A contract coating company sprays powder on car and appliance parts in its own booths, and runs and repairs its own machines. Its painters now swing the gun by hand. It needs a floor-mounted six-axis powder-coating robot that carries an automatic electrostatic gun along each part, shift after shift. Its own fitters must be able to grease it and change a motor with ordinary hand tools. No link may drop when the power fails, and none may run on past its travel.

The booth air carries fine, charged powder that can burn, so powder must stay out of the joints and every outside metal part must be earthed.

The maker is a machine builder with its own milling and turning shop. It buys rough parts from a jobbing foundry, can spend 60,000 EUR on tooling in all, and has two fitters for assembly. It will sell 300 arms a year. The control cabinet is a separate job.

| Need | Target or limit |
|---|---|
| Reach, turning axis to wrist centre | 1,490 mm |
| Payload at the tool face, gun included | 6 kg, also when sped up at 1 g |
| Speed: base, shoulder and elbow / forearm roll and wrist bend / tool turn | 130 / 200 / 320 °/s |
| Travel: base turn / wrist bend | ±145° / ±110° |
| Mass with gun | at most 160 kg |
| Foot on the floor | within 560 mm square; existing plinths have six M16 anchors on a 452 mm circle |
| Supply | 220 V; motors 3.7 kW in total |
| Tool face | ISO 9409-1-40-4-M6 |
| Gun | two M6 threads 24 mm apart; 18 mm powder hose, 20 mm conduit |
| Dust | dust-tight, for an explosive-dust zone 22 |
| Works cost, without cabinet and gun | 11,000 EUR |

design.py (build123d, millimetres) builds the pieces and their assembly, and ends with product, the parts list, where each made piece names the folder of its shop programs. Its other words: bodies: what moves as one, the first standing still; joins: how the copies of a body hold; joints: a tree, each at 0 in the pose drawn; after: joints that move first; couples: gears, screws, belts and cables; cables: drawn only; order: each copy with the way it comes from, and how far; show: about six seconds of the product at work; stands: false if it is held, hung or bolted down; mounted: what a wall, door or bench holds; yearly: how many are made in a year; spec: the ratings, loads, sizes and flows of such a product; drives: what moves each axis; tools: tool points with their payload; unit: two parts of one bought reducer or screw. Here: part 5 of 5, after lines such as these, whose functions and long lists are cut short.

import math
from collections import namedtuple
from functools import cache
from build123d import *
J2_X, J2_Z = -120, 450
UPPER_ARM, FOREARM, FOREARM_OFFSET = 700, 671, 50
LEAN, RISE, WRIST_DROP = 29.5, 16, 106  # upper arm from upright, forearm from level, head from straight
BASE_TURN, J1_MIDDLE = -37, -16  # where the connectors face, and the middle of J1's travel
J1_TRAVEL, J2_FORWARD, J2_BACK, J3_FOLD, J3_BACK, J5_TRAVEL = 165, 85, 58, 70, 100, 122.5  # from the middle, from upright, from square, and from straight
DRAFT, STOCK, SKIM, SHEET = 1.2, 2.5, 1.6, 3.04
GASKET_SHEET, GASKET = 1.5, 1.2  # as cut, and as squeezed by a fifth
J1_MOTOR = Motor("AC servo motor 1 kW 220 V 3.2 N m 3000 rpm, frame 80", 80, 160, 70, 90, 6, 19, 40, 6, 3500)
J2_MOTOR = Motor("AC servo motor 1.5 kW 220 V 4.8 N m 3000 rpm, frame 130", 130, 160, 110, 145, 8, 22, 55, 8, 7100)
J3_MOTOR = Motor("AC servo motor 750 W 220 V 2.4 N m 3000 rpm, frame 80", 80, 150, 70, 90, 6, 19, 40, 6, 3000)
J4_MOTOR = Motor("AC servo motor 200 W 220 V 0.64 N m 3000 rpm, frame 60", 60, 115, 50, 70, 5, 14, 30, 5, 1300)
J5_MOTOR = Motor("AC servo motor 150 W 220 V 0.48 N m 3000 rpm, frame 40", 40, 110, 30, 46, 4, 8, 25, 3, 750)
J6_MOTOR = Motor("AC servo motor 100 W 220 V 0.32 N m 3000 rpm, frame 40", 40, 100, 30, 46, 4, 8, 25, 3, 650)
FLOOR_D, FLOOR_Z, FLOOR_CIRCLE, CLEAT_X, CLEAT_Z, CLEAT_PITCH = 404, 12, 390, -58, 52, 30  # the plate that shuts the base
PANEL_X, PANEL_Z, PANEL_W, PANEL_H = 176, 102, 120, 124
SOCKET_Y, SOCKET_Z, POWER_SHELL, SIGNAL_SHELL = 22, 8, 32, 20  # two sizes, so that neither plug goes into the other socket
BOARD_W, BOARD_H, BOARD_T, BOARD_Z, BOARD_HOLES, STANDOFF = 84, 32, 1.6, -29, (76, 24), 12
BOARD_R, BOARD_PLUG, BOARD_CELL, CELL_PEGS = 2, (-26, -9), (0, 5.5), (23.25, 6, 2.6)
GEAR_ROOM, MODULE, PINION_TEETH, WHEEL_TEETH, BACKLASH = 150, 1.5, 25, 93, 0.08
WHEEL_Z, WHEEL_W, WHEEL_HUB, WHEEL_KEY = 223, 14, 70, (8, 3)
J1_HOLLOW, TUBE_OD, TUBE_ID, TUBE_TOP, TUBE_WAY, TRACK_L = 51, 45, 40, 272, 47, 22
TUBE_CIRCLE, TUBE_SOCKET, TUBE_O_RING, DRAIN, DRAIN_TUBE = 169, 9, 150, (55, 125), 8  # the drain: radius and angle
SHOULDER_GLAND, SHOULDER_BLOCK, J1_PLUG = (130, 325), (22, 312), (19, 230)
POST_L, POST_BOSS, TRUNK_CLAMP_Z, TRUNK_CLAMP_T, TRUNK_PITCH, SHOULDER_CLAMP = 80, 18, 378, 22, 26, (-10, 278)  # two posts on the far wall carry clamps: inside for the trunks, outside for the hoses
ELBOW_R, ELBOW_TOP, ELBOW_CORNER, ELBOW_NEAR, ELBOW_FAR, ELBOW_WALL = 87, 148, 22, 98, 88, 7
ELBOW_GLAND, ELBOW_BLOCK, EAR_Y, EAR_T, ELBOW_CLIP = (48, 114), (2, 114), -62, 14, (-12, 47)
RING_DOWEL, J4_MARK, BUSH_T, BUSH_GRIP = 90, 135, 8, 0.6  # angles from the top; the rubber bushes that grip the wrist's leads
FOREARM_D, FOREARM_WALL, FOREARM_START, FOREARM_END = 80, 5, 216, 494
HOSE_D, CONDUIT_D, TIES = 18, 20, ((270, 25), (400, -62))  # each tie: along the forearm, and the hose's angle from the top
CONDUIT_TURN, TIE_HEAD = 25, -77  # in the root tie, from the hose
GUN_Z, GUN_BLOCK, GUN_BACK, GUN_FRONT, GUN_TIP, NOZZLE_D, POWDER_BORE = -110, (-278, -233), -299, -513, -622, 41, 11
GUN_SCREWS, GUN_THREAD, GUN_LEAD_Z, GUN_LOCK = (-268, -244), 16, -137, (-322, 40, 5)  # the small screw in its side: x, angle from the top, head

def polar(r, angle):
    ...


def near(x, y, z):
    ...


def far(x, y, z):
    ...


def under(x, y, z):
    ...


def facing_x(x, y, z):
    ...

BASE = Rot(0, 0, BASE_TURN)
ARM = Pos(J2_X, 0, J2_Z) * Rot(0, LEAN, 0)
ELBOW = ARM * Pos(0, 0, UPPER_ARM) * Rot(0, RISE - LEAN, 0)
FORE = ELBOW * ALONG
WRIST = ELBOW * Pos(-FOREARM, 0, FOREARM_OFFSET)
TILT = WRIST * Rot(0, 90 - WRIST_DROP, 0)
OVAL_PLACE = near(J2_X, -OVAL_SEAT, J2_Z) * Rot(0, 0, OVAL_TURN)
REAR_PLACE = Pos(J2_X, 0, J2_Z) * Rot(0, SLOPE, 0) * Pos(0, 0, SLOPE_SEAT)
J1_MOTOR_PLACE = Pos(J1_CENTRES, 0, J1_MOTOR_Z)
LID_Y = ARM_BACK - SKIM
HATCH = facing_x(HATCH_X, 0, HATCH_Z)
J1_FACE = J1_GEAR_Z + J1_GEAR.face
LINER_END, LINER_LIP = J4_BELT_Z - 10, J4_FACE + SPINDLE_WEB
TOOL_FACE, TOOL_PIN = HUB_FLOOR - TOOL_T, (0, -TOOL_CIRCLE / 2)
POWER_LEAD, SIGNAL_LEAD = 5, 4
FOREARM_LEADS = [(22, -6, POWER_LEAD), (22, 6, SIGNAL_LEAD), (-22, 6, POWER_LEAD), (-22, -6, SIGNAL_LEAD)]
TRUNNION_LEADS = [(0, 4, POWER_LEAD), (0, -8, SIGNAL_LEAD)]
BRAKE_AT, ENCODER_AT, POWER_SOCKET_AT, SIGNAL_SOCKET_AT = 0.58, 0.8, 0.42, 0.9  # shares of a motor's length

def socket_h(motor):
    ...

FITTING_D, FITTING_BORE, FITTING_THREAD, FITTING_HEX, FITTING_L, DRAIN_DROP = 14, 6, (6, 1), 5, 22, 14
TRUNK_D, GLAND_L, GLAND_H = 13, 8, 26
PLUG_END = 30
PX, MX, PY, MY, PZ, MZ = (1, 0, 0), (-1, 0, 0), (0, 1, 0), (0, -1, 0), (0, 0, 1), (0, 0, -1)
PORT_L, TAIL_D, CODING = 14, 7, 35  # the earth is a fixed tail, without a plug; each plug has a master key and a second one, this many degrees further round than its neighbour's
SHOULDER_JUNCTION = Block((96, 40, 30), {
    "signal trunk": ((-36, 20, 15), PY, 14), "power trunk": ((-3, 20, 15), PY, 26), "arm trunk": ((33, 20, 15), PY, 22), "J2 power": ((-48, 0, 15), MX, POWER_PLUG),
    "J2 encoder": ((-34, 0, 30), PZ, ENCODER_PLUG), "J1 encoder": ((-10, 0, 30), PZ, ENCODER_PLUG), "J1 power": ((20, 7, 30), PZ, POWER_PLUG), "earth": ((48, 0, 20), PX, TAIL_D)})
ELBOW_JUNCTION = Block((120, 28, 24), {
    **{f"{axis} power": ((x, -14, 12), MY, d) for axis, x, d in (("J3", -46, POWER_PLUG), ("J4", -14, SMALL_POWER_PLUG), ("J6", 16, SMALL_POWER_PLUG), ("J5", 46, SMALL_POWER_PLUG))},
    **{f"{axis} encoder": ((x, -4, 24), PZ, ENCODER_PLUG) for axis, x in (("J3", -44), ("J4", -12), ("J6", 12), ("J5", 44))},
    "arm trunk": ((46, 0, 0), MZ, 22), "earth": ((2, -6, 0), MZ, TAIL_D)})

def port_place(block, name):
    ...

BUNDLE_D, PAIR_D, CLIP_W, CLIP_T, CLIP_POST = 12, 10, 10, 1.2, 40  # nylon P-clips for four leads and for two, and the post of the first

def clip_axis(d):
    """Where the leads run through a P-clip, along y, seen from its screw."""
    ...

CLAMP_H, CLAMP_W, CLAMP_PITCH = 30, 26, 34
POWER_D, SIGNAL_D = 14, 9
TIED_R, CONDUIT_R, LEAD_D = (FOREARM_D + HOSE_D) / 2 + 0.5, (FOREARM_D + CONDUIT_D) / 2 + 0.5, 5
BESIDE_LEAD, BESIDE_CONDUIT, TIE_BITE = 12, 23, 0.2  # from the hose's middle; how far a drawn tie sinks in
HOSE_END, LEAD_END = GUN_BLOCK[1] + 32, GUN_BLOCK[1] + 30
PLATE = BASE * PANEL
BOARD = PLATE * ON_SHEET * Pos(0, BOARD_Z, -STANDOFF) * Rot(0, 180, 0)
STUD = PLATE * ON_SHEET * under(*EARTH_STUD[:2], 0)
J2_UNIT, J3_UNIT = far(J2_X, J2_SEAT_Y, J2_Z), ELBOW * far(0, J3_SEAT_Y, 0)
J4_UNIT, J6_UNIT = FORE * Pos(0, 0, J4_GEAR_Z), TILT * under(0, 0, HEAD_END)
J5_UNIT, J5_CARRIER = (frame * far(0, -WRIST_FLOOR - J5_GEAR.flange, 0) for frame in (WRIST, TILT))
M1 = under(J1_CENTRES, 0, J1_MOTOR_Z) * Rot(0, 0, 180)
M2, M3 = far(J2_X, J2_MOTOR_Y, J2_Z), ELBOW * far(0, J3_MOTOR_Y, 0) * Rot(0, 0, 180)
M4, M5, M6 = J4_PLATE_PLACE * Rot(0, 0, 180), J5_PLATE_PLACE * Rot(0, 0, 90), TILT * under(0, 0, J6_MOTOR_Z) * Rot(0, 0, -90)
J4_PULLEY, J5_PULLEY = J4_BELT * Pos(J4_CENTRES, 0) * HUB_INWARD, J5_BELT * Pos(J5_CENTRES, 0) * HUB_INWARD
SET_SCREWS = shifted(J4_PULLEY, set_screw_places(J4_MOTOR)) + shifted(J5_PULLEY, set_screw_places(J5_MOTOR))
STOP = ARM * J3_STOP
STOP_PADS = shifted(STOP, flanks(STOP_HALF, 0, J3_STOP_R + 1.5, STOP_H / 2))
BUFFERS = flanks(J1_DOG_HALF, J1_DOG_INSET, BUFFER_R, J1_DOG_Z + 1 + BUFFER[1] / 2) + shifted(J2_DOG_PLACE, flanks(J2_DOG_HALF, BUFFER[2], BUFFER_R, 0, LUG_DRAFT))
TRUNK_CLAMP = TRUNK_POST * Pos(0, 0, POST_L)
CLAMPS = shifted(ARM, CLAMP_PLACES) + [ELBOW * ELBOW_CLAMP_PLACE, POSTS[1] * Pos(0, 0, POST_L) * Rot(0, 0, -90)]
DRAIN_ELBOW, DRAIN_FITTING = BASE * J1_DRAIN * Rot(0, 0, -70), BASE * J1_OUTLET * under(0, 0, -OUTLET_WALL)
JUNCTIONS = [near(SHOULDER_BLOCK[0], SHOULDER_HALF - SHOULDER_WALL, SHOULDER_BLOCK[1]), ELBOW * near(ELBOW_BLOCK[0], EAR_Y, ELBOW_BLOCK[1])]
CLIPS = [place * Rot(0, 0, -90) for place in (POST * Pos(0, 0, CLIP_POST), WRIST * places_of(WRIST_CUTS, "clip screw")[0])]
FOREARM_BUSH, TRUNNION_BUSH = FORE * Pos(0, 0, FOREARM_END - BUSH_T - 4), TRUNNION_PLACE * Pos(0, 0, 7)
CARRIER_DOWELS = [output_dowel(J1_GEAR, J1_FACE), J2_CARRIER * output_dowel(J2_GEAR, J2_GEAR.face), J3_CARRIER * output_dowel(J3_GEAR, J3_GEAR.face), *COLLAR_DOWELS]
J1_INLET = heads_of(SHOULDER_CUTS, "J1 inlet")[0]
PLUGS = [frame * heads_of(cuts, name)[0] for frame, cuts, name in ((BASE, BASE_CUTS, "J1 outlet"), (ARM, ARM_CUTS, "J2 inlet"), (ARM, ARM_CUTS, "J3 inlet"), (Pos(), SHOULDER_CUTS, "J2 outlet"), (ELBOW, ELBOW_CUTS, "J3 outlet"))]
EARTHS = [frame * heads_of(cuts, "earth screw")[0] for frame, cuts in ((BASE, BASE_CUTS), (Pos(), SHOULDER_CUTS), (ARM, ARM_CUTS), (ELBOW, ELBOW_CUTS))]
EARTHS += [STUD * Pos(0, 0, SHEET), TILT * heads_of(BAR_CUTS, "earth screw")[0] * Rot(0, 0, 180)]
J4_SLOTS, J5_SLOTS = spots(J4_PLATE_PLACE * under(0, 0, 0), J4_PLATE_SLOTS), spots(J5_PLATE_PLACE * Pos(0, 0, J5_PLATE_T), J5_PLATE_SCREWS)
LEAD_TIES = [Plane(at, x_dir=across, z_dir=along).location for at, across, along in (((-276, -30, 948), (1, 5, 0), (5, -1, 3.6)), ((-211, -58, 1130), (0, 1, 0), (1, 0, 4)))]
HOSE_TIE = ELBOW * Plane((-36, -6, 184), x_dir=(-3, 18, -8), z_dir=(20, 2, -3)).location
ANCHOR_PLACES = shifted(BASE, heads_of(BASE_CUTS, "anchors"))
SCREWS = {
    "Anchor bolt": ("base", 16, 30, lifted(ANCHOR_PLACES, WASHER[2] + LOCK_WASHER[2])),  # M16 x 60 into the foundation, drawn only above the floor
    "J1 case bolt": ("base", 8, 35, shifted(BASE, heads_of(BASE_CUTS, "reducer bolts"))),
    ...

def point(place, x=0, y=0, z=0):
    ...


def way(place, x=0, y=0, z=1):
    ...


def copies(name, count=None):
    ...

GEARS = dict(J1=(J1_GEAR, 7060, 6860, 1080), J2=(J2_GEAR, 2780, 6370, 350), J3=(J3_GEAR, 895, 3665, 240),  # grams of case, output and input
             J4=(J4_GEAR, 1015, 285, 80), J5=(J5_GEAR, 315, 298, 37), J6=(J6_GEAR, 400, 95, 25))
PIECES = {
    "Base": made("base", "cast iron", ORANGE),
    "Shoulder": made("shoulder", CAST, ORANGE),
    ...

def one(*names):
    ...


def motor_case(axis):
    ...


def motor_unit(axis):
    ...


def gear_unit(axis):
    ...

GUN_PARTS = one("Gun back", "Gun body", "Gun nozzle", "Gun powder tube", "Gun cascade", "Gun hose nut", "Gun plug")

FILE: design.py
BODIES = {
    "base": one("Base"),
    "shoulder": one("Shoulder", "J1 reducer output", "Collar", "Carrier dowel", "Carrier dowel-4", "Carrier dowel-5", "Collar outer ring", "Bearing outer ring", "Hub seal", "Clamp post", "Clamp post-2", "Trunk clamp", "Hose clamp-4",
                    "Oval gasket", "Oval cover", "Rear gasket", "Rear cover", "Filler plug", "Filler ring", "Grease plug-4", "Plug ring-4", "Earth lug-2", "Earth washer-2",
                    "Junction block", "Junction seal", "Junction seal-2", "Gland", "J2 reducer case", "J2 O-ring") + copies("Buffer", 4) + motor_case("J1") + motor_case("J2"),
    "upper arm": one("Upper arm", "J2 reducer output", "J3 reducer output", "Carrier dowel-2", "Carrier dowel-3", "Gland-2", "Gland-3", "Stop block", "Plug ring-2", "Plug ring-3", "Grease plug-2", "Grease plug-3", "Earth lug-3", "Earth washer-3")
                 + [copy for name in ("Stop pad", "Lid gasket", "Arm lid", "Gland nut", "Hose clamp") for copy in copies(name, 2)] + copies("J2 washer", 6) + copies("J3 washer", 6),
    "elbow": one("Elbow", "J3 reducer case", "J3 O-ring", "Elbow gasket", "Elbow cover", "Hatch gasket", "Hatch", "Elbow junction", "Clip post", "Elbow clip", "Gland-4", "Grease plug-5", "Plug ring-5", "Earth lug-4", "Earth washer-4", "Hose clamp-3", "Hose tie",
                 "Sleeve", "Sleeve dowel", "Sleeve dowel-2", "J4 reducer case", "J4 plate", "J4 washer", "J4 washer-2", "J4 belt", "Nose outer ring", "Nose seal") + motor_case("J3") + motor_case("J4"),
    "forearm": one("Spindle", "J4 reducer output", "Nose inner ring", "Liner", "Forearm tube", "Forearm bush", "Wrist body", "Wrist clip", "J5 reducer case", "J5 plate", "J5 belt", "Bearing outer ring-2", "Trunnion seal",
                   "Input cover", "Input outer ring", "Input seal", "Cable tie", "Conduit tie") + motor_case("J5")
               + [copy for name in ("Forearm flange", "Forearm dowel", "Lead tie", "Wrist gasket", "Wrist cover", "J5 washer") for copy in copies(name, 2)],
    "head": one("Head", "J5 reducer output", "Trunnion", "Trunnion bush", "Bearing inner ring-2", "Pilot outer ring", "Tail gasket", "Tail cap", "J6 reducer case", "Head stop") + motor_case("J6"),
    "flange": one("Tool hub", "Tool flange", "J6 reducer output", "Flange dowel", "Tool dowel", "Adapter", "Crank", "Gun bar", "Earth lug-6", "Earth washer-5") + GUN_PARTS,
    "J1 input": one("J1 reducer input", "Wheel", "Bearing inner ring", "Collar inner ring"),
    "J1 rotor": one("J1 rotor", "Pinion", "End washer"),
    "J2 rotor": one("J2 rotor", "J2 reducer input"),
    "J3 rotor": one("J3 rotor", "J3 reducer input"),
    "J4 input": one("J4 reducer input", "Hollow pulley"),
    "J4 rotor": one("J4 rotor", "J4 pulley", "Set screw", "Set screw-2"),
    "J5 input": one("J5 reducer input", "J5 plain pulley", "Pulley washer", "Input inner ring", "Pilot inner ring"),
    "J5 rotor": one("J5 rotor", "J5 pulley", "Set screw-3", "Set screw-4"),
    "J6 rotor": one("J6 rotor", "J6 reducer input"),
}
for screw_name, (carrier, *_) in SCREWS.items():
    BODIES[carrier] += copies(screw_name)


def hinge(name, on, moves, place, limits=None):
    return {"name": name, "type": "hinge", "on": on, "moves": moves, "at": point(place), "axis": way(place), **({"range": limits} if limits else {})}


def put(names, place=Pos(), travel=60, back=False):
    """These come along the place's z, or against it."""
    return {"put": one(*names) if names[0][0] != "@" else names, "from": way(place, z=-1 if back else 1), "travel": travel}


def way_out(place, distance):
    return [round(distance * v, 2) for v in way(place)]


def drive_in(name):
    _, m, length, places = SCREWS[name]
    return {"put": copies(name), "from": way(places[0]), "travel": length + 2}


def from_outside(name, places, lift):
    """Each of a ring of parts is brought in sideways over its hole."""
    middle = sum((place.position for place in places), Vector()) / len(places)
    return [{"put": [copy], "path": [way_out(place, lift), point(Pos((place.position - middle).normalized() * 60))]} for copy, place in zip(copies(name, len(places)), places)]


def drive_round(name):
    return from_outside(name, SCREWS[name][3], SCREWS[name][2] + 2)


def first(*names):
    return {"put": one(*names)}


def group(name, *steps):
    return {"group": name, "steps": list(steps)}


def covered(name, place, screw, travel=70, copy=""):
    return [put([f"{name} gasket{copy}"], place, travel), put([f"{name} cover{copy}"], place, travel), drive_in(screw)]


def pads(name, places):
    return [put([copy], place, 10) for copy, place in zip(copies(name, len(places)), places)]


def lid_steps(k):
    return [group(f"lid {k}", first(f"Arm lid-{k}"), put([f"Gland-{k + 1}"], FAR, 20), put([f"Gland nut-{k}"], FAR, 20, True)), put([f"Lid gasket-{k}"], FAR, 20), put([f"@lid {k}"], FAR, 30)]


def sealed_unit(axis):
    """The reducer with its O-ring, and the dowel that clocks its carrier."""
    return group(f"{axis} reducer", first(*gear_unit(axis)[:2]), {"put": one(f"{axis} O-ring"), "in_place": "opened"},  # the ring is stretched over the pilot
                 put([f"Carrier dowel-{axis[1]}"], CARRIER_DOWELS[int(axis[1]) - 1], 15))


def geared_motor(axis, place):
    """The reducer's input gear is keyed and screwed to the motor on the bench, so that the two come out together."""
    return group(f"{axis} motor", first(*motor_unit(axis)), put([f"{axis} reducer input"], place, 60), drive_in(f"{axis} input screw"))


def set_pulley(axis, place, *numbers):
    return [put([f"{axis} pulley"], place, 35, True), *[put([f"Set screw-{k}"], SET_SCREWS[k - 1], 8) for k in numbers]]


def earthed(name, lug, washer, place, travel):
    return [put([f"Earth lug-{lug}"], place, travel), put([f"Earth washer-{washer}"], place, travel), drive_in(f"{name} earth screw")]


def belt_steps(axis, slots):
    belt = {"put": one(f"{axis} belt"), "in_place": "wound"}  # endless: hooked over the flanged pulley, then slid on to the plain one while the plate is slack
    return [belt, put(copies(f"{axis} washer", 2), slots[0], 5), drive_in(f"{axis} plate screw")]


def plugged(k):
    return [put([f"Plug ring-{k + 1}"], PLUGS[k], 10), put([f"Grease plug-{k + 1}"], PLUGS[k], 15)]


# Flange sealant, which is not drawn, closes the metal joints: J1 to J3's motor, collar and arm faces, sleeve to elbow, both forearm flanges, the J5 and J6 reducers,
# J5's input cover, the tool hub and the ring of its screws, and trunnion to head; simplified. It leaves their screws, dowels and the faces under the earth lugs bare.
FAR, NEAR, BELOW = far(0, 0, 0), near(0, 0, 0), under(0, 0, 0)
ORDER = [
    first("Base"), *earthed("Base", 1, 1, BELOW, 170), *plugged(0), put(["Drain fitting"], DRAIN_FITTING, 15),
    sealed_unit("J1"), put(["@J1 reducer"], BELOW, 280), drive_in("J1 case bolt"), put(["Collar seal"], travel=30),
    group("connector plate", first("Connector plate"), put(copies("Standoff", 4), PLATE, 20), put(["Earth stud"], STUD, 15, True), put(["Earth lug-5"], STUD, 15), put(["Earth nut"], STUD, 15),
          put(["Socket seal", "Signal seal"], PLATE, 10), put(["Socket", "Plug"], PLATE, 30), put(["Signal socket", "Signal plug"], PLATE, 30),
          put(["Socket nut", "Signal nut"], PLATE, 25, True), put(["Battery board"], BOARD, 20), drive_in("Board screw")),
    put(["Connector gasket"], PLATE, 90), put(["@connector plate"], PLATE, 90), drive_in("Connector plate screw"),
    # both inner rings are pressed on at the bench; the outer rings slide into shoulder and collar, which shut the gear in
    group("centre gear", first("J1 reducer input"), put(["Collar inner ring", "Collar outer ring"], BELOW, 70), put(["Wheel"], travel=45), put(["Bearing inner ring", "Bearing outer ring"], travel=30)),
    group("collar", first("Collar"), put(["Carrier dowel-4", "Carrier dowel-5"], travel=15)),
    group("shoulder", first("Shoulder"), put(["Hub seal"], BELOW, 80), put(["@centre gear"], BELOW, 70), put(["@collar"], BELOW, 70), drive_in("Collar bolt"), *pads("Buffer", BUFFERS),
          put(["Filler ring"], J1_INLET, 10), put(["Filler plug"], J1_INLET, 20), *plugged(3), put(["Gland"], FAR, 20),
          {"put": one("Junction block"), "path": [[0, -75, 0], way_out(REAR_PLACE, 250)]}, put(copies("Junction seal", 2), FAR, 5), drive_in("Shoulder junction screw"),
          put(["Clamp post-1"], NEAR, 220), {"put": one("Trunk clamp"), "path": [[0, -5, 0], way_out(REAR_PLACE, 250)]}, drive_in("Trunk clamp screw")),
    put(["@shoulder"], travel=100), drive_in("J1 carrier bolt"),
    group("cable tube", first("Tube flange"), put(["Cable tube"], travel=40), put(["Tube O-ring"], travel=170), put(["Grommet-1"], travel=15), put(["Grommet-2"], BELOW, 15), put(["Drain elbow"], BELOW, 15)),
    put(["@cable tube"], BELOW, 280), drive_in("Cable tube screw"),
    group("J1 motor", first(*motor_unit("J1")), put(["Pinion"], BELOW, 45), put(["End washer"], BELOW, 10), drive_in("Pinion screw")), put(["@J1 motor"], travel=320), drive_in("J1 motor screw"),
    sealed_unit("J2"), put(["@J2 reducer"], FAR, 100), drive_in("J2 case bolt"), geared_motor("J2", FAR), put(["@J2 motor"], NEAR, 240), drive_in("J2 motor screw"), *earthed("Shoulder", 2, 2, NEAR, 160),
    group("stop", first("Stop block"), *pads("Stop pad", STOP_PADS)),
    group("upper arm", first("Upper arm"), put(["@stop"], STOP, 30), drive_in("J3 stop screw"), put(copies("Hose clamp", 2), FAR, 20), drive_in("Clamp screw"), *plugged(1), *plugged(2), *earthed("Arm", 3, 3, FAR, 60)),
    put(["@upper arm"], FAR, 40), put(copies("J2 washer", 6), FAR), drive_in("J2 carrier bolt"),
    group("J4 drive", first("Sleeve"), put(gear_unit("J4"), FORE, 90, True), drive_in("J4 case screw"), put(["Hollow pulley"], FORE, 30, True), drive_in("J4 pulley screw"),
          put(["Nose inner ring", "Nose outer ring"], FORE, 30), put(["Nose seal"], FORE, 20),
          group("spindle", first("Spindle"), put(["Forearm dowel-1"], FORE, 15)), put(["@spindle"], FORE), drive_in("J4 output screw"), drive_in("J4 stop screw"), put(["Liner"], FORE, 130),
          group("J4 motor", first("J4 plate"), put(motor_unit("J4"), FORE, 40, True), drive_in("J4 motor screw"), *set_pulley("J4", J4_PULLEY, 1, 2)),
          put(["@J4 motor"], FORE, 40, True), *belt_steps("J4", J4_SLOTS), drive_in("Sleeve port screw"), drive_in("Sleeve side screw")),
    group("elbow", first("Elbow"), put(["Gland-4"], FAR, 20), *plugged(4), put(["Clip post"], NEAR, 160),
          sealed_unit("J3"), put(["@J3 reducer"], FAR, 90), drive_in("J3 case bolt"), geared_motor("J3", FAR), put(["@J3 motor"], NEAR, 230), drive_in("J3 motor screw"),
          *earthed("Elbow", 4, 4, NEAR, 160), put(copies("Sleeve dowel", 2), FORE, 20), put(["@J4 drive"], FORE, 140), drive_in("Sleeve bolt"),
          put(["Elbow clip"], NEAR, 120), drive_in("Elbow clip screw"), put(["Elbow junction"], NEAR), drive_in("Elbow junction screw")),
    put(["@elbow"], NEAR, 40), put(copies("J3 washer", 6), FAR), drive_in("J3 carrier bolt"),
    group("forearm", first("Forearm tube"), put(["Forearm flange-1"], FORE, 20, True), put(["Forearm flange-2"], FORE, 20), put(["Forearm bush"], FORE, 25)), put(["@forearm"], FORE, 20), *drive_round("Forearm root screw"),

    group("wrist", first("Wrist body"), put(["Forearm dowel-2"], FORE, 15, True), put(["Trunnion seal"], FAR, 30), put(["Bearing inner ring-2", "Bearing outer ring-2"], FAR, 30),
          put(["Head"], WRIST * facing_x(0, 0, 0), 120, True), put(gear_unit("J5")[:2], NEAR, 50),
          # both inner rings are pressed on at the bench; the outer rings slide into the output and the cover, which shut the input in
          group("J5 input", first("J5 reducer input"), put(["Pilot inner ring", "Pilot outer ring"], FAR, 15), put(["Input inner ring", "Input outer ring"], NEAR, 30)), put(["@J5 input"], NEAR, 50),
          group("input cover", first("Input cover"), put(["Input seal"], FAR, 20)), put(["@input cover"], NEAR, 30), drive_in("J5 case screw"), drive_in("J5 output screw"), put(["Trunnion"], FAR, 40), drive_in("Trunnion screw"),
          geared_motor("J6", M6), put(["@J6 motor"], TILT, 130), drive_in("J6 motor screw"), put(gear_unit("J6")[:2], TILT, 40, True), drive_in("J6 case screw"),
          put(["Head stop"], TILT, 30, True), drive_in("Head stop screw"), drive_in("J5 stop screw"),
          put(["Trunnion bush"], FAR, 30), put(["Wrist clip"], FAR, 20), drive_in("Wrist clip screw"), put(["Tail gasket"], TILT, 40), put(["Tail cap"], TILT, 40), drive_in("Tail cap screw"),
          group("J5 motor", first("J5 plate"), put(motor_unit("J5"), FAR, 35), drive_in("J5 motor screw"), *set_pulley("J5", J5_PULLEY, 3, 4)),
          put(["@J5 motor"], NEAR, 140), put(["J5 plain pulley"], NEAR, 30), put(["Pulley washer"], NEAR, 5), drive_in("J5 pulley screw"), *belt_steps("J5", J5_SLOTS),
          group("tool hub", first("Tool hub"), put(["Flange dowel"], TILT, 15, True)), put(["@tool hub"], TILT, 20, True), drive_in("Tool hub screw"), put(["Tool flange"], TILT, 20, True), drive_in("Tool flange screw")),
    put(["@wrist"], FORE, 20), *drive_round("Forearm tip screw"),
    *lid_steps(1), *lid_steps(2), drive_in("Lid screw"),
    put(["Hatch gasket"], ELBOW * HATCH, 20), put(["Hatch"], ELBOW * HATCH, 20), drive_in("Hatch screw"),
    *covered("Oval", OVAL_PLACE, "Oval cover screw"), *covered("Rear", REAR_PLACE, "Rear cover screw"), *covered("Elbow", NEAR, "Elbow cover screw"),
    *covered("Wrist", NEAR, "Near cheek screw", copy="-1"), *covered("Wrist", FAR, "Far cheek screw", copy="-2"),
    group("bracket", first("Adapter"), put(["Tool dowel"], TILT, 20), put(["Crank"], TILT, 20, True), drive_in("Crank screw"), put(["Gun bar"], NEAR, 40), drive_in("Knuckle screw"),
          *earthed("Bar", 6, 5, FAR, 15), put(GUN_PARTS, TILT, 20), drive_in("Gun screw")),
    put(["@bracket"], TILT, 20, True), drive_in("Adapter screw"),
    put(["Hose clamp-3"], ELBOW, 20), drive_in("Elbow clamp screw"), put(["Clamp post-2"], FAR, 20), put(["Hose clamp-4"], FAR, 20), drive_in("Shoulder clamp screw"),
    {"put": one("Cable tie", "Conduit tie", "Hose tie") + copies("Lead tie", 2), "in_place": "tied"},
    group("floor plate", first("Floor plate"), put(["Cable clamp"], travel=10), put(copies("Clamp seal", 2), BELOW, 5), drive_in("Cable clamp screw")),
    put(["Floor gasket"], BELOW, 20), put(["@floor plate"], BELOW, 80), drive_in("Floor plate screw"),
    *from_outside("Anchor washer", ANCHOR_PLACES, 10), *from_outside("Anchor lock washer", ANCHOR_PLACES, 10), *drive_round("Anchor bolt"),
]


def cable(d, finish, *runs):
    """A run is a body, a frame and points in it; a point may add its heading, or else looks from the one before to the one after."""
    marks = [(body, frame, spot) for body, frame, *spots in runs for spot in spots]
    at = [Vector(*point(frame, *spot[:3])) for _, frame, spot in marks]
    bisector = lambda k: (at[k] - at[k - 1]).normalized() * (at[k + 1] - at[k]).length + (at[k + 1] - at[k]).normalized() * (at[k] - at[k - 1]).length
    return {"d": d, "finish": finish, "through": [[body, point(Pos(at[k])), way(frame, *spot[3]) if spot[3:] else way(Pos(), *bisector(k))] for k, (body, frame, spot) in enumerate(marks)]}


def motor_end(body, motor, place, share, heading):
    """Where a lead ends on a motor's socket; heading: in the motor's coordinates."""
    half = Vector(socket_h(motor) / 2, motor.frame / 8, motor.frame / 12 + 2)
    middle = Vector(motor.frame / 2 + socket_h(motor) - half.X, 0, -share * motor.length)
    return body, place, (*(m - h * s for m, h, s in zip(middle, half, heading)), heading)


def round_tube(radius, angle, z, *heading):
    return (*polar(radius, angle), z, *heading)


HERE, POWER, SIGNAL, EARTH, GREY = Pos(), "#f07818 rubber", "#2c8c48 rubber", "#a8c020 rubber", "#a8a8ac rubber"
PLUG_X, SOCKET_X, PLUG_Z = PANEL_X + 2 * GASKET + SHEET + PLUG_END, PANEL_X + 2 * GASKET + SHEET - 20, PANEL_Z + SOCKET_Z
GLAND_Y, SIDE_BY_SIDE = LID_Y + GASKET + SHEET, CLAMP_PITCH / 2
(ROOT_TIE, ROOT_TURN), (TIP_TIE, TIP_TURN), LEAD_R = *TIES, FOREARM_D / 2 + 2.8
CONDUIT_END = round_tube(CONDUIT_R, ROOT_TURN + CONDUIT_TURN, ROOT_TIE + 16, MZ)
HOSE_LOOP, HOSE_RISE = [(-455, -4, 1008), (-403, -10, 954), (-339, -20, 930)], [(-239, -42, 1004), (-223, -52, 1068)]
COIL_R, COIL_PITCH = 39, 5
J2_LOOP_LEG, J3_LOOP = 50, (131, 22, 57)  # straight before J2's half circle; the radius of J3's loop, and its counter-bends at the lid and at the elbow


def service_loop(s):
    """Round one side of the base to the clamp, with slack to draw the connector plate out for a change of cell."""
    y = s * CLEAT_PITCH / 2
    return [(84, s * 74, 80), (CLEAT_X - 10, y + s * 110, CLEAT_Z, MX), (CLEAT_X - 65, y + s * 55, CLEAT_Z, (0, -s, 0)), (CLEAT_X - 10, y, CLEAT_Z, PX), (CLEAT_X + 10, y, CLEAT_Z, PX)]


def through(body, clamp, x, z=CLAMP_H / 2):
    """Straight through one bore of a twin clamp."""
    return body, clamp, (x, -CLAMP_W / 2, z, PY), (x, CLAMP_W / 2, z, PY)


def on_hose(body, tie, x=0):
    return body, tie, (x, 0, 0, PZ)


def bowed(start, end, arcs):
    """Points along arcs (radius, degrees) from a start that looks toward +y; they bend toward the end, or away from it. The last point is left out."""
    across, at, heading, points = Vector(end[0] - start[0], 0, end[2] - start[2]).normalized(), Vector(start), 0, []
    along = lambda angle: across * math.sin(math.radians(angle)) + Vector(PY) * math.cos(math.radians(angle))
    for r, turn in arcs:
        steps = math.ceil(abs(turn) / 45)
        for _ in range(steps):
            at += along(heading + turn / steps / 2) * 2 * r * math.sin(math.radians(abs(turn) / steps / 2))
            heading += turn / steps
            points.append((*at, tuple(along(heading))))
    return points[:-1]


def j2_loop():
    start, end = ((x, GLAND_Y + GLAND_H + J2_LOOP_LEG, z) for x, z in (SHOULDER_GLAND, (J2_X, J2_Z)))
    return "shoulder", HERE, (*start, PY), *bowed(start, end, [(math.dist(start, end) / 2, 180)]), (*end, MY)


def j3_loop():
    (r, out, back), end = J3_LOOP, (ELBOW_GLAND[0], ELBOW_FAR - SKIM + GLAND_H, ELBOW_GLAND[1])
    return "elbow", ELBOW, *bowed((0, GLAND_Y + GLAND_H, 0), end, [(r, -out), (r, out + 180 + back), (r, -back)]), (*end, MY)


def earth_end(body, place):
    return body, place, (14, 0, 2.2, MX)


def plug_end(body, name, heading=PZ):
    """Where a lead leaves its plug on the junction of shoulder or elbow."""
    place, block = (JUNCTIONS[0], SHOULDER_JUNCTION) if body == "shoulder" else (JUNCTIONS[1], ELBOW_JUNCTION)
    return body, place * port_place(block, name), (0, 0, PORT_L, heading)


def wrist_lead(k, name, angle, bend, *runs):
    """From the elbow's junction to its P-clip, loose through J4's liner and the forearm, where it twists, and through the bush at the forearm's end."""
    up, across, d = FOREARM_LEADS[k]
    (x, z), (u, v) = clip_axis(BUNDLE_D), polar((BUNDLE_D - d) / 2 - 0.1, angle)
    return cable(d, POWER if d == POWER_LEAD else SIGNAL, plug_end("elbow", name), ("elbow", ELBOW, *bend),
                 ("elbow", CLIPS[0], (x - u, CLIP_W / 2, z - v, MY), (x - u, -CLIP_W / 2, z - v, MY)), ("elbow", FORE, (u, v, LINER_END - 6, PZ)),
                 ("forearm", FORE, (u, v, LINER_LIP + 4, PZ)), ("forearm", FOREARM_BUSH, (up, across, -30, PZ), (up, across, BUSH_T, PZ)), *runs)


def clock_spring(k, y, eighths, inward):
    """From the P-clip in the far cheek, so many eighths of a turn round J5's axis, which wind up as the head lifts, and through the trunnion's bush."""
    (x, z), (a, b, d) = clip_axis(PAIR_D), TRUNNION_LEADS[k]
    z += (PAIR_D - d) / 2 * (-1 if k else 1)
    turns = [polar(COIL_R - COIL_PITCH * step / 8, -90 - 45 * step) for step in range(eighths + 1)]
    return (("forearm", CLIPS[1], (x, CLIP_W / 2, z, MY), (x, -CLIP_W / 2, z, MY)), ("forearm", WRIST, *[(u, y, v) for u, v in turns], *inward),
            ("head", TRUNNION_BUSH, (a, b, BUSH_T / 2, MZ), (a, b, 0, MZ)))


# The cabinet is left out. It holds a breaker for each drive and a fuse for each rail, and feeds, through the two plugs of the base:
#   motor rails    3 x 220 V from six servo drives; rated / peak A: J1 5 / 15, J2 7 / 21, J3 4 / 12, J4 1.5 / 4.5, J5 1.3 / 4, J6 1 / 3; cores 1.5 mm2 (J1 to J3), 0.5 mm2 (J4) and 0.34 mm2; earth 2.5 mm2
#   brake rail     24 V 3 A from the cabinet's supply, through one relay an axis; the brakes close without it
#   encoder rail   5 V 1 A from the drives, with an RS-485 pair an axis; the battery board holds 3.6 V on the encoders' backup line when it is off
#   stop           the two-channel stop circuit drops the drives' contactor, the brake rail and the gun's supply; the arm has no button, switch or fan
# Earth: base, connector plate, shoulder, upper arm and elbow have a screw or stud of their own; wrist and head are bolted bare to the J5 and J6 motors, which the earth cores of their power leads bond.
# Motors and brakes: black cable, power socket, power trunk, shoulder junction, then the J1 and J2 power leads; arm trunk, elbow junction, then the J3 to J6 power leads.
# Encoders: grey cable, signal socket, signal trunk and the same junctions, then the J1 to J6 encoder leads.
# J5 and J6 each have a power lead of 4 x 0.34 and 2 x 0.14 mm2 and a screened encoder lead of 3 pairs of 0.08 mm2; their crimped contacts are drawn through the liner, and then clicked into their plugs.
# Junctions: power plugs have shells of 16 to 26 and signal plugs of 11 and 14, and each is coded for its own socket; the earths are fixed tails.
# The arm trunk is torsion cable for +-180 degrees a metre, laid straight at the middle of each range: J2's loop is 645 long for +-72 degrees, J3's 770 for +-85, and neither bends under 10 diameters.
# Gun: 10 V 1.2 A from its own controller, through the dark conduit and the gun lead; powder and air come through the grey hose.
# A wire from the gun plug's earthed shell bonds the gun bar, and the bar's masked, bolted joints bond crank, adapter and tool flange.
CABLES = [
    # from the cabinet
    cable(20, "#20242c rubber", ("base", BASE, (PLUG_X, -SOCKET_Y, PLUG_Z, PX), (243, -20, 92), (262, -16, 54), (270, -26, 10, (0.1, -0.4, -1)))),
    cable(15, GREY, ("base", BASE, (PLUG_X, SOCKET_Y, PLUG_Z, PX), (244, 14, 106), (272, -14, 80), (272, -44, 50), (254, -76, 8, (-0.3, -0.6, -0.7)))),
    # power and signal trunks up J1's tube, where their cores lie loose in a sleeve to twist, the battery's lead and the earth wires
    cable(POWER_D, POWER, ("base", BASE, (SOCKET_X, -SOCKET_Y, PLUG_Z, MX), *service_loop(-1), (2, -8, 106, PZ)), ("shoulder", HERE, (8, 0, TUBE_TOP + 3, PZ)),
          through("shoulder", TRUNK_CLAMP, TRUNK_PITCH / 2, TRUNK_CLAMP_T / 2), ("shoulder", HERE, (16, 44, 434, PY), (19, 87, 391, MZ)), plug_end("shoulder", "power trunk", MZ)),
    cable(SIGNAL_D, SIGNAL, ("base", BASE, (SOCKET_X, SOCKET_Y, PLUG_Z + 3, MX), *service_loop(1), (-6, 9, 96, PZ)), ("shoulder", HERE, (-11, 0, TUBE_TOP + 3, PZ)),
          through("shoulder", TRUNK_CLAMP, -TRUNK_PITCH / 2, TRUNK_CLAMP_T / 2), ("shoulder", HERE, (2, 62, 423), (-5, 79, 408)), plug_end("shoulder", "signal trunk", MZ)),
    cable(4, "red rubber", ("base", BASE, (SOCKET_X, SOCKET_Y, PLUG_Z - 6, MX), (SOCKET_X - 20, SOCKET_Y + 2, PLUG_Z - 26, MZ)), ("base", BOARD, (*BOARD_PLUG, BOARD_T + 4, MZ))),
    cable(3.6, EARTH, ("base", BASE, (SOCKET_X, -SOCKET_Y, PLUG_Z + 10, MX), (138, 10, 130), (140, 66, 146)), earth_end("base", EARTHS[0])),
    cable(3.6, EARTH, ("base", BASE, (SOCKET_X, 9 - SOCKET_Y, PLUG_Z + 5, MX), (146, 4, 122), (163, 25, 134, PX)), earth_end("base", EARTHS[4])),
    cable(3.6, EARTH, ("upper arm", ARM, (-11, GLAND_Y - GLAND_L, 0, MY), (-15, 182, 22), (-36, 174, 55), (-58, 166, 45)), earth_end("upper arm", EARTHS[2])),  # it leaves the arm trunk just inside the gland
    # J1's old grease leaves through this nylon tube and the plug outside the drum
    cable(DRAIN_TUBE, "#e8e8e0 plastic", ("base", DRAIN_ELBOW, (FITTING_L, 0, DRAIN_DROP, PX)), ("base", DRAIN_FITTING, (0, 0, FITTING_L, MZ))),
    # in the shoulder
    cable(8, POWER, plug_end("shoulder", "J1 power"), motor_end("shoulder", J1_MOTOR, M1, POWER_SOCKET_AT, MY)),
    cable(6, SIGNAL, plug_end("shoulder", "J1 encoder"), ("shoulder", HERE, (25, 15, 335), (37, 3, 365)), motor_end("shoulder", J1_MOTOR, M1, SIGNAL_SOCKET_AT, MZ)),
    cable(9, POWER, plug_end("shoulder", "J2 power"), ("shoulder", HERE, (-82, 36, 338), (-53, -12, 380)), motor_end("shoulder", J2_MOTOR, M2, POWER_SOCKET_AT, MY)),
    cable(6, SIGNAL, plug_end("shoulder", "J2 encoder"), ("shoulder", HERE, (-23, -10, 337), (-36, -66, 376)), motor_end("shoulder", J2_MOTOR, M2, SIGNAL_SOCKET_AT, MY)),
    cable(3.6, EARTH, plug_end("shoulder", "earth"), ("shoulder", HERE, (94, 59, 367), (53, 43, 414), (6, 27, 463), (-41, 9, 508)), earth_end("shoulder", EARTHS[1])),
    # the arm trunk loops round J2 and J3 on the far side, and climbs inside the upper arm
    cable(TRUNK_D, "black rubber",
          plug_end("shoulder", "arm trunk"), ("shoulder", HERE, (65, 68, 416), (122, 18, 428), (150, 21, 363), (SHOULDER_GLAND[0], 96, SHOULDER_GLAND[1], PY)), j2_loop(),
          ("upper arm", ARM, (0, GLAND_Y + GLAND_H, 0, MY), (0, GLAND_Y + 2, 0, MY), (0, 166, 45, PZ), (0, 166, UPPER_ARM - 45, PZ), (0, GLAND_Y + 2, UPPER_ARM, PY), (0, GLAND_Y + GLAND_H, UPPER_ARM, PY)),
          j3_loop(), ("elbow", ELBOW, (ELBOW_GLAND[0], ELBOW_FAR - 4, ELBOW_GLAND[1], MY)),
          plug_end("elbow", "arm trunk", MZ)),
    # in the elbow
    cable(7, POWER, plug_end("elbow", "J3 power"), ("elbow", ELBOW, (-46, -67, 40)), motor_end("elbow", J3_MOTOR, M3, POWER_SOCKET_AT, PZ)),
    cable(6, SIGNAL, plug_end("elbow", "J3 encoder"), ("elbow", ELBOW, (-44, -125, 73), (-45, -116, 52)), motor_end("elbow", J3_MOTOR, M3, SIGNAL_SOCKET_AT, MY)),
    cable(6, POWER, plug_end("elbow", "J4 power"), ("elbow", ELBOW, (-22, -53, 60)), motor_end("elbow", J4_MOTOR, M4, POWER_SOCKET_AT, MY)),
    cable(5, SIGNAL, plug_end("elbow", "J4 encoder"), ("elbow", ELBOW, (8, -115, 69), (16, -77, 60), (19, -43, 67)), motor_end("elbow", J4_MOTOR, M4, SIGNAL_SOCKET_AT, MY)),
    cable(3.6, EARTH, plug_end("elbow", "earth"), ("elbow", ELBOW, (21, -24, 92), (35, -5, 69), (35, 22, 45)), earth_end("elbow", EARTHS[3])),
    # to the wrist
    wrist_lead(0, "J5 power", -45, [(43, -54, 58), (39, -43, 53)], motor_end("forearm", J5_MOTOR, M5, POWER_SOCKET_AT, PY)),
    wrist_lead(1, "J5 encoder", 45, [(50, -110, 66), (50, -73, 53), (43, -36, 56)], ("forearm", WRIST, (136, 10, 24)), motor_end("forearm", J5_MOTOR, M5, SIGNAL_SOCKET_AT, MZ)),
    wrist_lead(2, "J6 power", 135, [(25, -60, 57), (28, -43, 47)], ("forearm", WRIST, (138, 8, -24), (113, 31, -31, PY), (113, 43, -31, PY), (95, 61.5, -30, MX)),
               *clock_spring(0, 75, 12, [(12, 76, 22), (14, 75, 13), (9, 68, 0)]), motor_end("head", J6_MOTOR, M6, POWER_SOCKET_AT, MX)),
    wrist_lead(3, "J6 encoder", 225, [(25, -113, 68), (28, -81, 49), (24, -47, 44)], ("forearm", WRIST, (136, -4, -25), (106, 22, -28, PY), (106, 38, -28, PY), (88, 55, -29, MX)),
               *clock_spring(1, 66, 16, [(-13, 70, -15), (-10, 67, 1)]), ("head", TILT, (0, 24, 25, PZ)), motor_end("head", J6_MOTOR, M6, SIGNAL_SOCKET_AT, MZ)),
    cable(2.5, EARTH, ("flange", TILT, (GUN_BLOCK[1] + 5, 6, GUN_LEAD_Z, PY), (-240, 23, -138, MX), (-268, 24, -145), (-280, 19, -157, MZ)), earth_end("flange", EARTHS[5])),  # behind the gun
    cable(HOSE_D, GREY, ("flange", TILT, (HOSE_END, 0, GUN_Z, PX)), ("flange", HERE, (-547, 12, 1168), (-516, 24, 1129), (-487, 16, 1072)),
          ("forearm", HERE, *HOSE_LOOP), on_hose("forearm", LEAD_TIES[0]), ("forearm", HERE, *HOSE_RISE), on_hose("forearm", LEAD_TIES[1]),
          ("forearm", FORE, round_tube(TIED_R, TIP_TURN, TIP_TIE, (0.6, 0.32, -0.73)), round_tube(TIED_R + 3, -18, 356), round_tube(TIED_R, ROOT_TURN, ROOT_TIE, (0.2, 0.15, -1))),
          ("elbow", FORE, (100, 18, 177)), on_hose("elbow", HOSE_TIE), through("elbow", CLAMPS[2], SIDE_BY_SIDE),
          ("elbow", ELBOW, (159, 171, 140), (159, 227, 93), (121, 275, 14)), ("upper arm", ARM, (87, 283, 678)),
          through("upper arm", CLAMPS[1], SIDE_BY_SIDE), through("upper arm", CLAMPS[0], SIDE_BY_SIDE), ("upper arm", ARM, (-71, 236, 25), (-62, 244, -28)),
          ("shoulder", HERE, (-179, 248, 358)), through("shoulder", CLAMPS[3], SIDE_BY_SIDE), ("shoulder", HERE, (220, 213, 235)),
          ("base", HERE, (242, 326, 107), (64, 387, 10), (16, 400, 10), (-91, 501, 9), (-3, 588, 9), (220, 590, HOSE_D / 2, PX))),
    cable(CONDUIT_D, "#1c2840 rubber", ("forearm", FORE, CONDUIT_END, (*CONDUIT_END[:2], ROOT_TIE + 2, MZ)), ("elbow", FORE, (96, 49, 157)),
          on_hose("elbow", HOSE_TIE, BESIDE_CONDUIT), through("elbow", CLAMPS[2], -SIDE_BY_SIDE),
          ("elbow", ELBOW, (138, 173, 145), (137, 236, 98), (95, 280, 25)), ("upper arm", ARM, (42, 280, 664)),
          through("upper arm", CLAMPS[1], -SIDE_BY_SIDE), through("upper arm", CLAMPS[0], -SIDE_BY_SIDE), ("upper arm", ARM, (-85, 248, 46), (-84, 246, -33)),
          ("shoulder", HERE, (-172, 220, 334)), through("shoulder", CLAMPS[3], -SIDE_BY_SIDE), ("shoulder", HERE, (183, 225, 211)),
          ("base", HERE, (210, 309, 43), (41, 360, 10), (-3, 373, 10), (-116, 500, 10), (-11, 607, 10), (220, 615, CONDUIT_D / 2, PX))),
    cable(LEAD_D, "black rubber", ("flange", TILT, (LEAD_END, 0, GUN_LEAD_Z, PX)), ("flange", HERE, (-585, 7, 1165), (-573, 16, 1175), (-527, 25, 1162), (-504, 26, 1132), (-478, 10, 1078), (-466, -12, 1025)),
          ("forearm", HERE, (-449, -16, 987), (-416, -10, 948), (-344, -9, 924)), on_hose("forearm", LEAD_TIES[0], BESIDE_LEAD), ("forearm", HERE, *[(x, y + BESIDE_LEAD, z) for x, y, z in HOSE_RISE]), on_hose("forearm", LEAD_TIES[1], BESIDE_LEAD),
          ("forearm", FORE, (-14, -48, 442), round_tube(LEAD_R, TIP_TURN + 18, TIP_TIE, (0.45, 0.42, -0.77)), (44, -1, 363), (40, 24, 331), CONDUIT_END)),
]

SQUARE = LEAN - RISE  # J3 where the forearm stands square to the upper arm
product = {
    "name": "Six-axis powder-coating robot, 6 kg, 1,500 mm",
    "yearly": 300,
    "pieces": PIECES,
    "bodies": BODIES,
    "joins": [
        *[[post, "Connector plate-1", "press"] for post in copies("Standoff", 4) + one("Earth stud")],  # clinched in, their sunk heads not drawn
        *[[pad, "Stop block-1", "glue"] for pad in copies("Stop pad", 2)],
        *[[pad, "Shoulder-1", "glue"] for pad in copies("Buffer", 4)],
        *[[flange, "Forearm tube-1", "weld"] for flange in copies("Forearm flange", 2)],  # TIG butt welds, dressed flush
        *[[tie, "Forearm tube-1", "tie"] for tie in one("Cable tie", "Conduit tie")],
        *[[dowel, "Elbow-1", "press"] for dowel in copies("Sleeve dowel", 2)],
        ["Grommet-1", "Cable tube-1", "press"], ["Grommet-2", "Tube flange-1", "press"],
        *[[dowel, host, "press"] for dowel, host in zip(copies("Carrier dowel", 5) + copies("Forearm dowel", 2), one("J1 reducer output", "J2 reducer output", "J3 reducer output", "Collar", "Collar", "Spindle", "Wrist body"))],
        ["Forearm bush-1", "Forearm flange-2", "press"], ["Trunnion bush-1", "Trunnion-1", "press"],
        ["Cable tube-1", "Tube flange-1", "glue"],  # retaining compound, which seals the seat too; it cures with the tube's ground foot held down on the socket's floor
        ["Liner-1", "Spindle-1", "glue"],  # retaining compound
        ["Tool dowel-1", "Adapter-1", "press"], ["Flange dowel-1", "Tool hub-1", "press"], ["Wheel-1", "J1 reducer input-1", "press"],
        ["Hub seal-1", "Shoulder-1", "press"], ["Nose seal-1", "Sleeve-1", "press"], ["Trunnion seal-1", "Wrist body-1", "press"], ["Collar seal-1", "Base-1", "press"], ["Input seal-1", "Input cover-1", "press"],
        # each bearing is tight on one ring only
        ["Bearing inner ring-1", "J1 reducer input-1", "press"], ["Collar inner ring-1", "J1 reducer input-1", "press"],
        ["Nose outer ring-1", "Sleeve-1", "press"], ["Bearing outer ring-2", "Wrist body-1", "press"],
        ["Input inner ring-1", "J5 reducer input-1", "press"], ["Pilot inner ring-1", "J5 reducer input-1", "press"],
    ],
    "joints": [  # the bare arm's ranges; with a gun and hoses on, the controller narrows them where these would meet the arm
        hinge("J1", "base", "shoulder", Pos(0, 0, J1_FACE), [J1_MIDDLE - J1_TRAVEL, J1_MIDDLE + J1_TRAVEL]),
        hinge("J2", "shoulder", "upper arm", J2_UNIT, [-J2_FORWARD - LEAN, J2_BACK - LEAN]),
        hinge("J3", "upper arm", "elbow", J3_UNIT, [SQUARE - J3_FOLD, SQUARE + J3_BACK]),
        hinge("J4", "elbow", "forearm", J4_UNIT, [-168, 168]),
        hinge("J5", "forearm", "head", WRIST * FAR, [WRIST_DROP - J5_TRAVEL, WRIST_DROP + J5_TRAVEL]),
        {**hinge("J6", "head", "flange", J6_UNIT, [-360, 360]), "after": {"J5": 30}},  # the gun passes under the forearm only with the head lifted
        hinge("J1 input", "shoulder", "J1 input", Pos(0, 0, WHEEL_Z)),
        hinge("J1 rotor", "shoulder", "J1 rotor", J1_MOTOR_PLACE),
        hinge("J2 rotor", "shoulder", "J2 rotor", M2),
        hinge("J3 rotor", "elbow", "J3 rotor", M3),
        hinge("J4 input", "elbow", "J4 input", J4_UNIT),
        hinge("J4 rotor", "elbow", "J4 rotor", M4),
        hinge("J5 input", "forearm", "J5 input", J5_UNIT),
        hinge("J5 rotor", "forearm", "J5 rotor", M5 * BELOW),
        hinge("J6 rotor", "head", "J6 rotor", M6),
    ],
    "couples": [
        # J1's motor rides on the reducer's carrier, so that its input turns once less than it does against the case: 31.54 x 93 / 25 = 117.3 to 1
        *[{"follows": f"{axis} {part}", "drive": axis, "ratio": sense * (GEARS[axis][0].ratio - (axis == "J1")), "between": one(f"{axis} reducer input", f"{axis} reducer output"), "unit": True}
          for axis, part, sense in (("J1", "input", 1), ("J2", "rotor", 1), ("J3", "rotor", -1), ("J4", "input", -1), ("J5", "input", -1), ("J6", "rotor", -1))],
        {"follows": "J1 rotor", "drive": "J1 input", "ratio": -WHEEL_TEETH / PINION_TEETH, "between": one("Pinion", "Wheel")},
        {"follows": "J4 rotor", "drive": "J4 input", "between": one("J4 pulley", "Hollow pulley"), "belt": "J4 belt-1"},
        {"follows": "J5 rotor", "drive": "J5 input", "between": one("J5 pulley", "J5 plain pulley"), "belt": "J5 belt-1"},
    ],
    "drives": [{"joint": axis, "by": one(f"{axis} stator", f"{axis} rotor"), "rated": rated, "peak": peak, "speed": speed, "brake": True}
               for axis, rated, peak, speed in (("J1", 300, 900, 148), ("J2", 412, 1029, 148), ("J3", 167, 412, 148), ("J4", 34, 74, 222), ("J5", 24, 51, 222), ("J6", 7, 23, 360))],
    "tools": [{"on": "Tool flange-1", "at": point(TILT, z=TOOL_FACE), "payload_kg": 6}],
    "cables": CABLES,
    "order": ORDER,
    "stands": False,
    "mounted": one("Base") + copies("Anchor bolt"),
    "show": [
        {"move": {"J1": 30, "J2": -30, "J3": 22, "J5": 8}, "seconds": 1},
        {"move": {"J1": -30, "J6": -30}, "seconds": 1},
        {"move": {"J2": -50, "J3": 12, "J5": 38}, "seconds": 0.6},
        {"move": {"J1": 30, "J6": 30}, "seconds": 1},
        {"move": {"J2": -65, "J3": 55, "J4": 70, "J5": 112, "J6": 0}, "seconds": 1.2},
        {"move": {"J1": 0, "J2": 0, "J3": 0, "J4": 0, "J5": 0}, "seconds": 1.4},
    ],
    "spec": {
        "grams": 140500, "volts": 220, "watts": 3700,
        "loads": [{"on": "Tool flange-1", "newtons": 120, "way": [0, 0, -1], "at": point(TILT, z=TOOL_FACE)}],  # the payload, sped up at 1 g
        "flows": [{"of": "air", "bar": 0.5, "in": point(TILT, HOSE_END - 2, 0, GUN_Z), "out": point(TILT, GUN_TIP + 2, 0, GUN_Z + 4), "bore": 3}],  # it carries the powder; the cabinet turns it on and off
    },
}
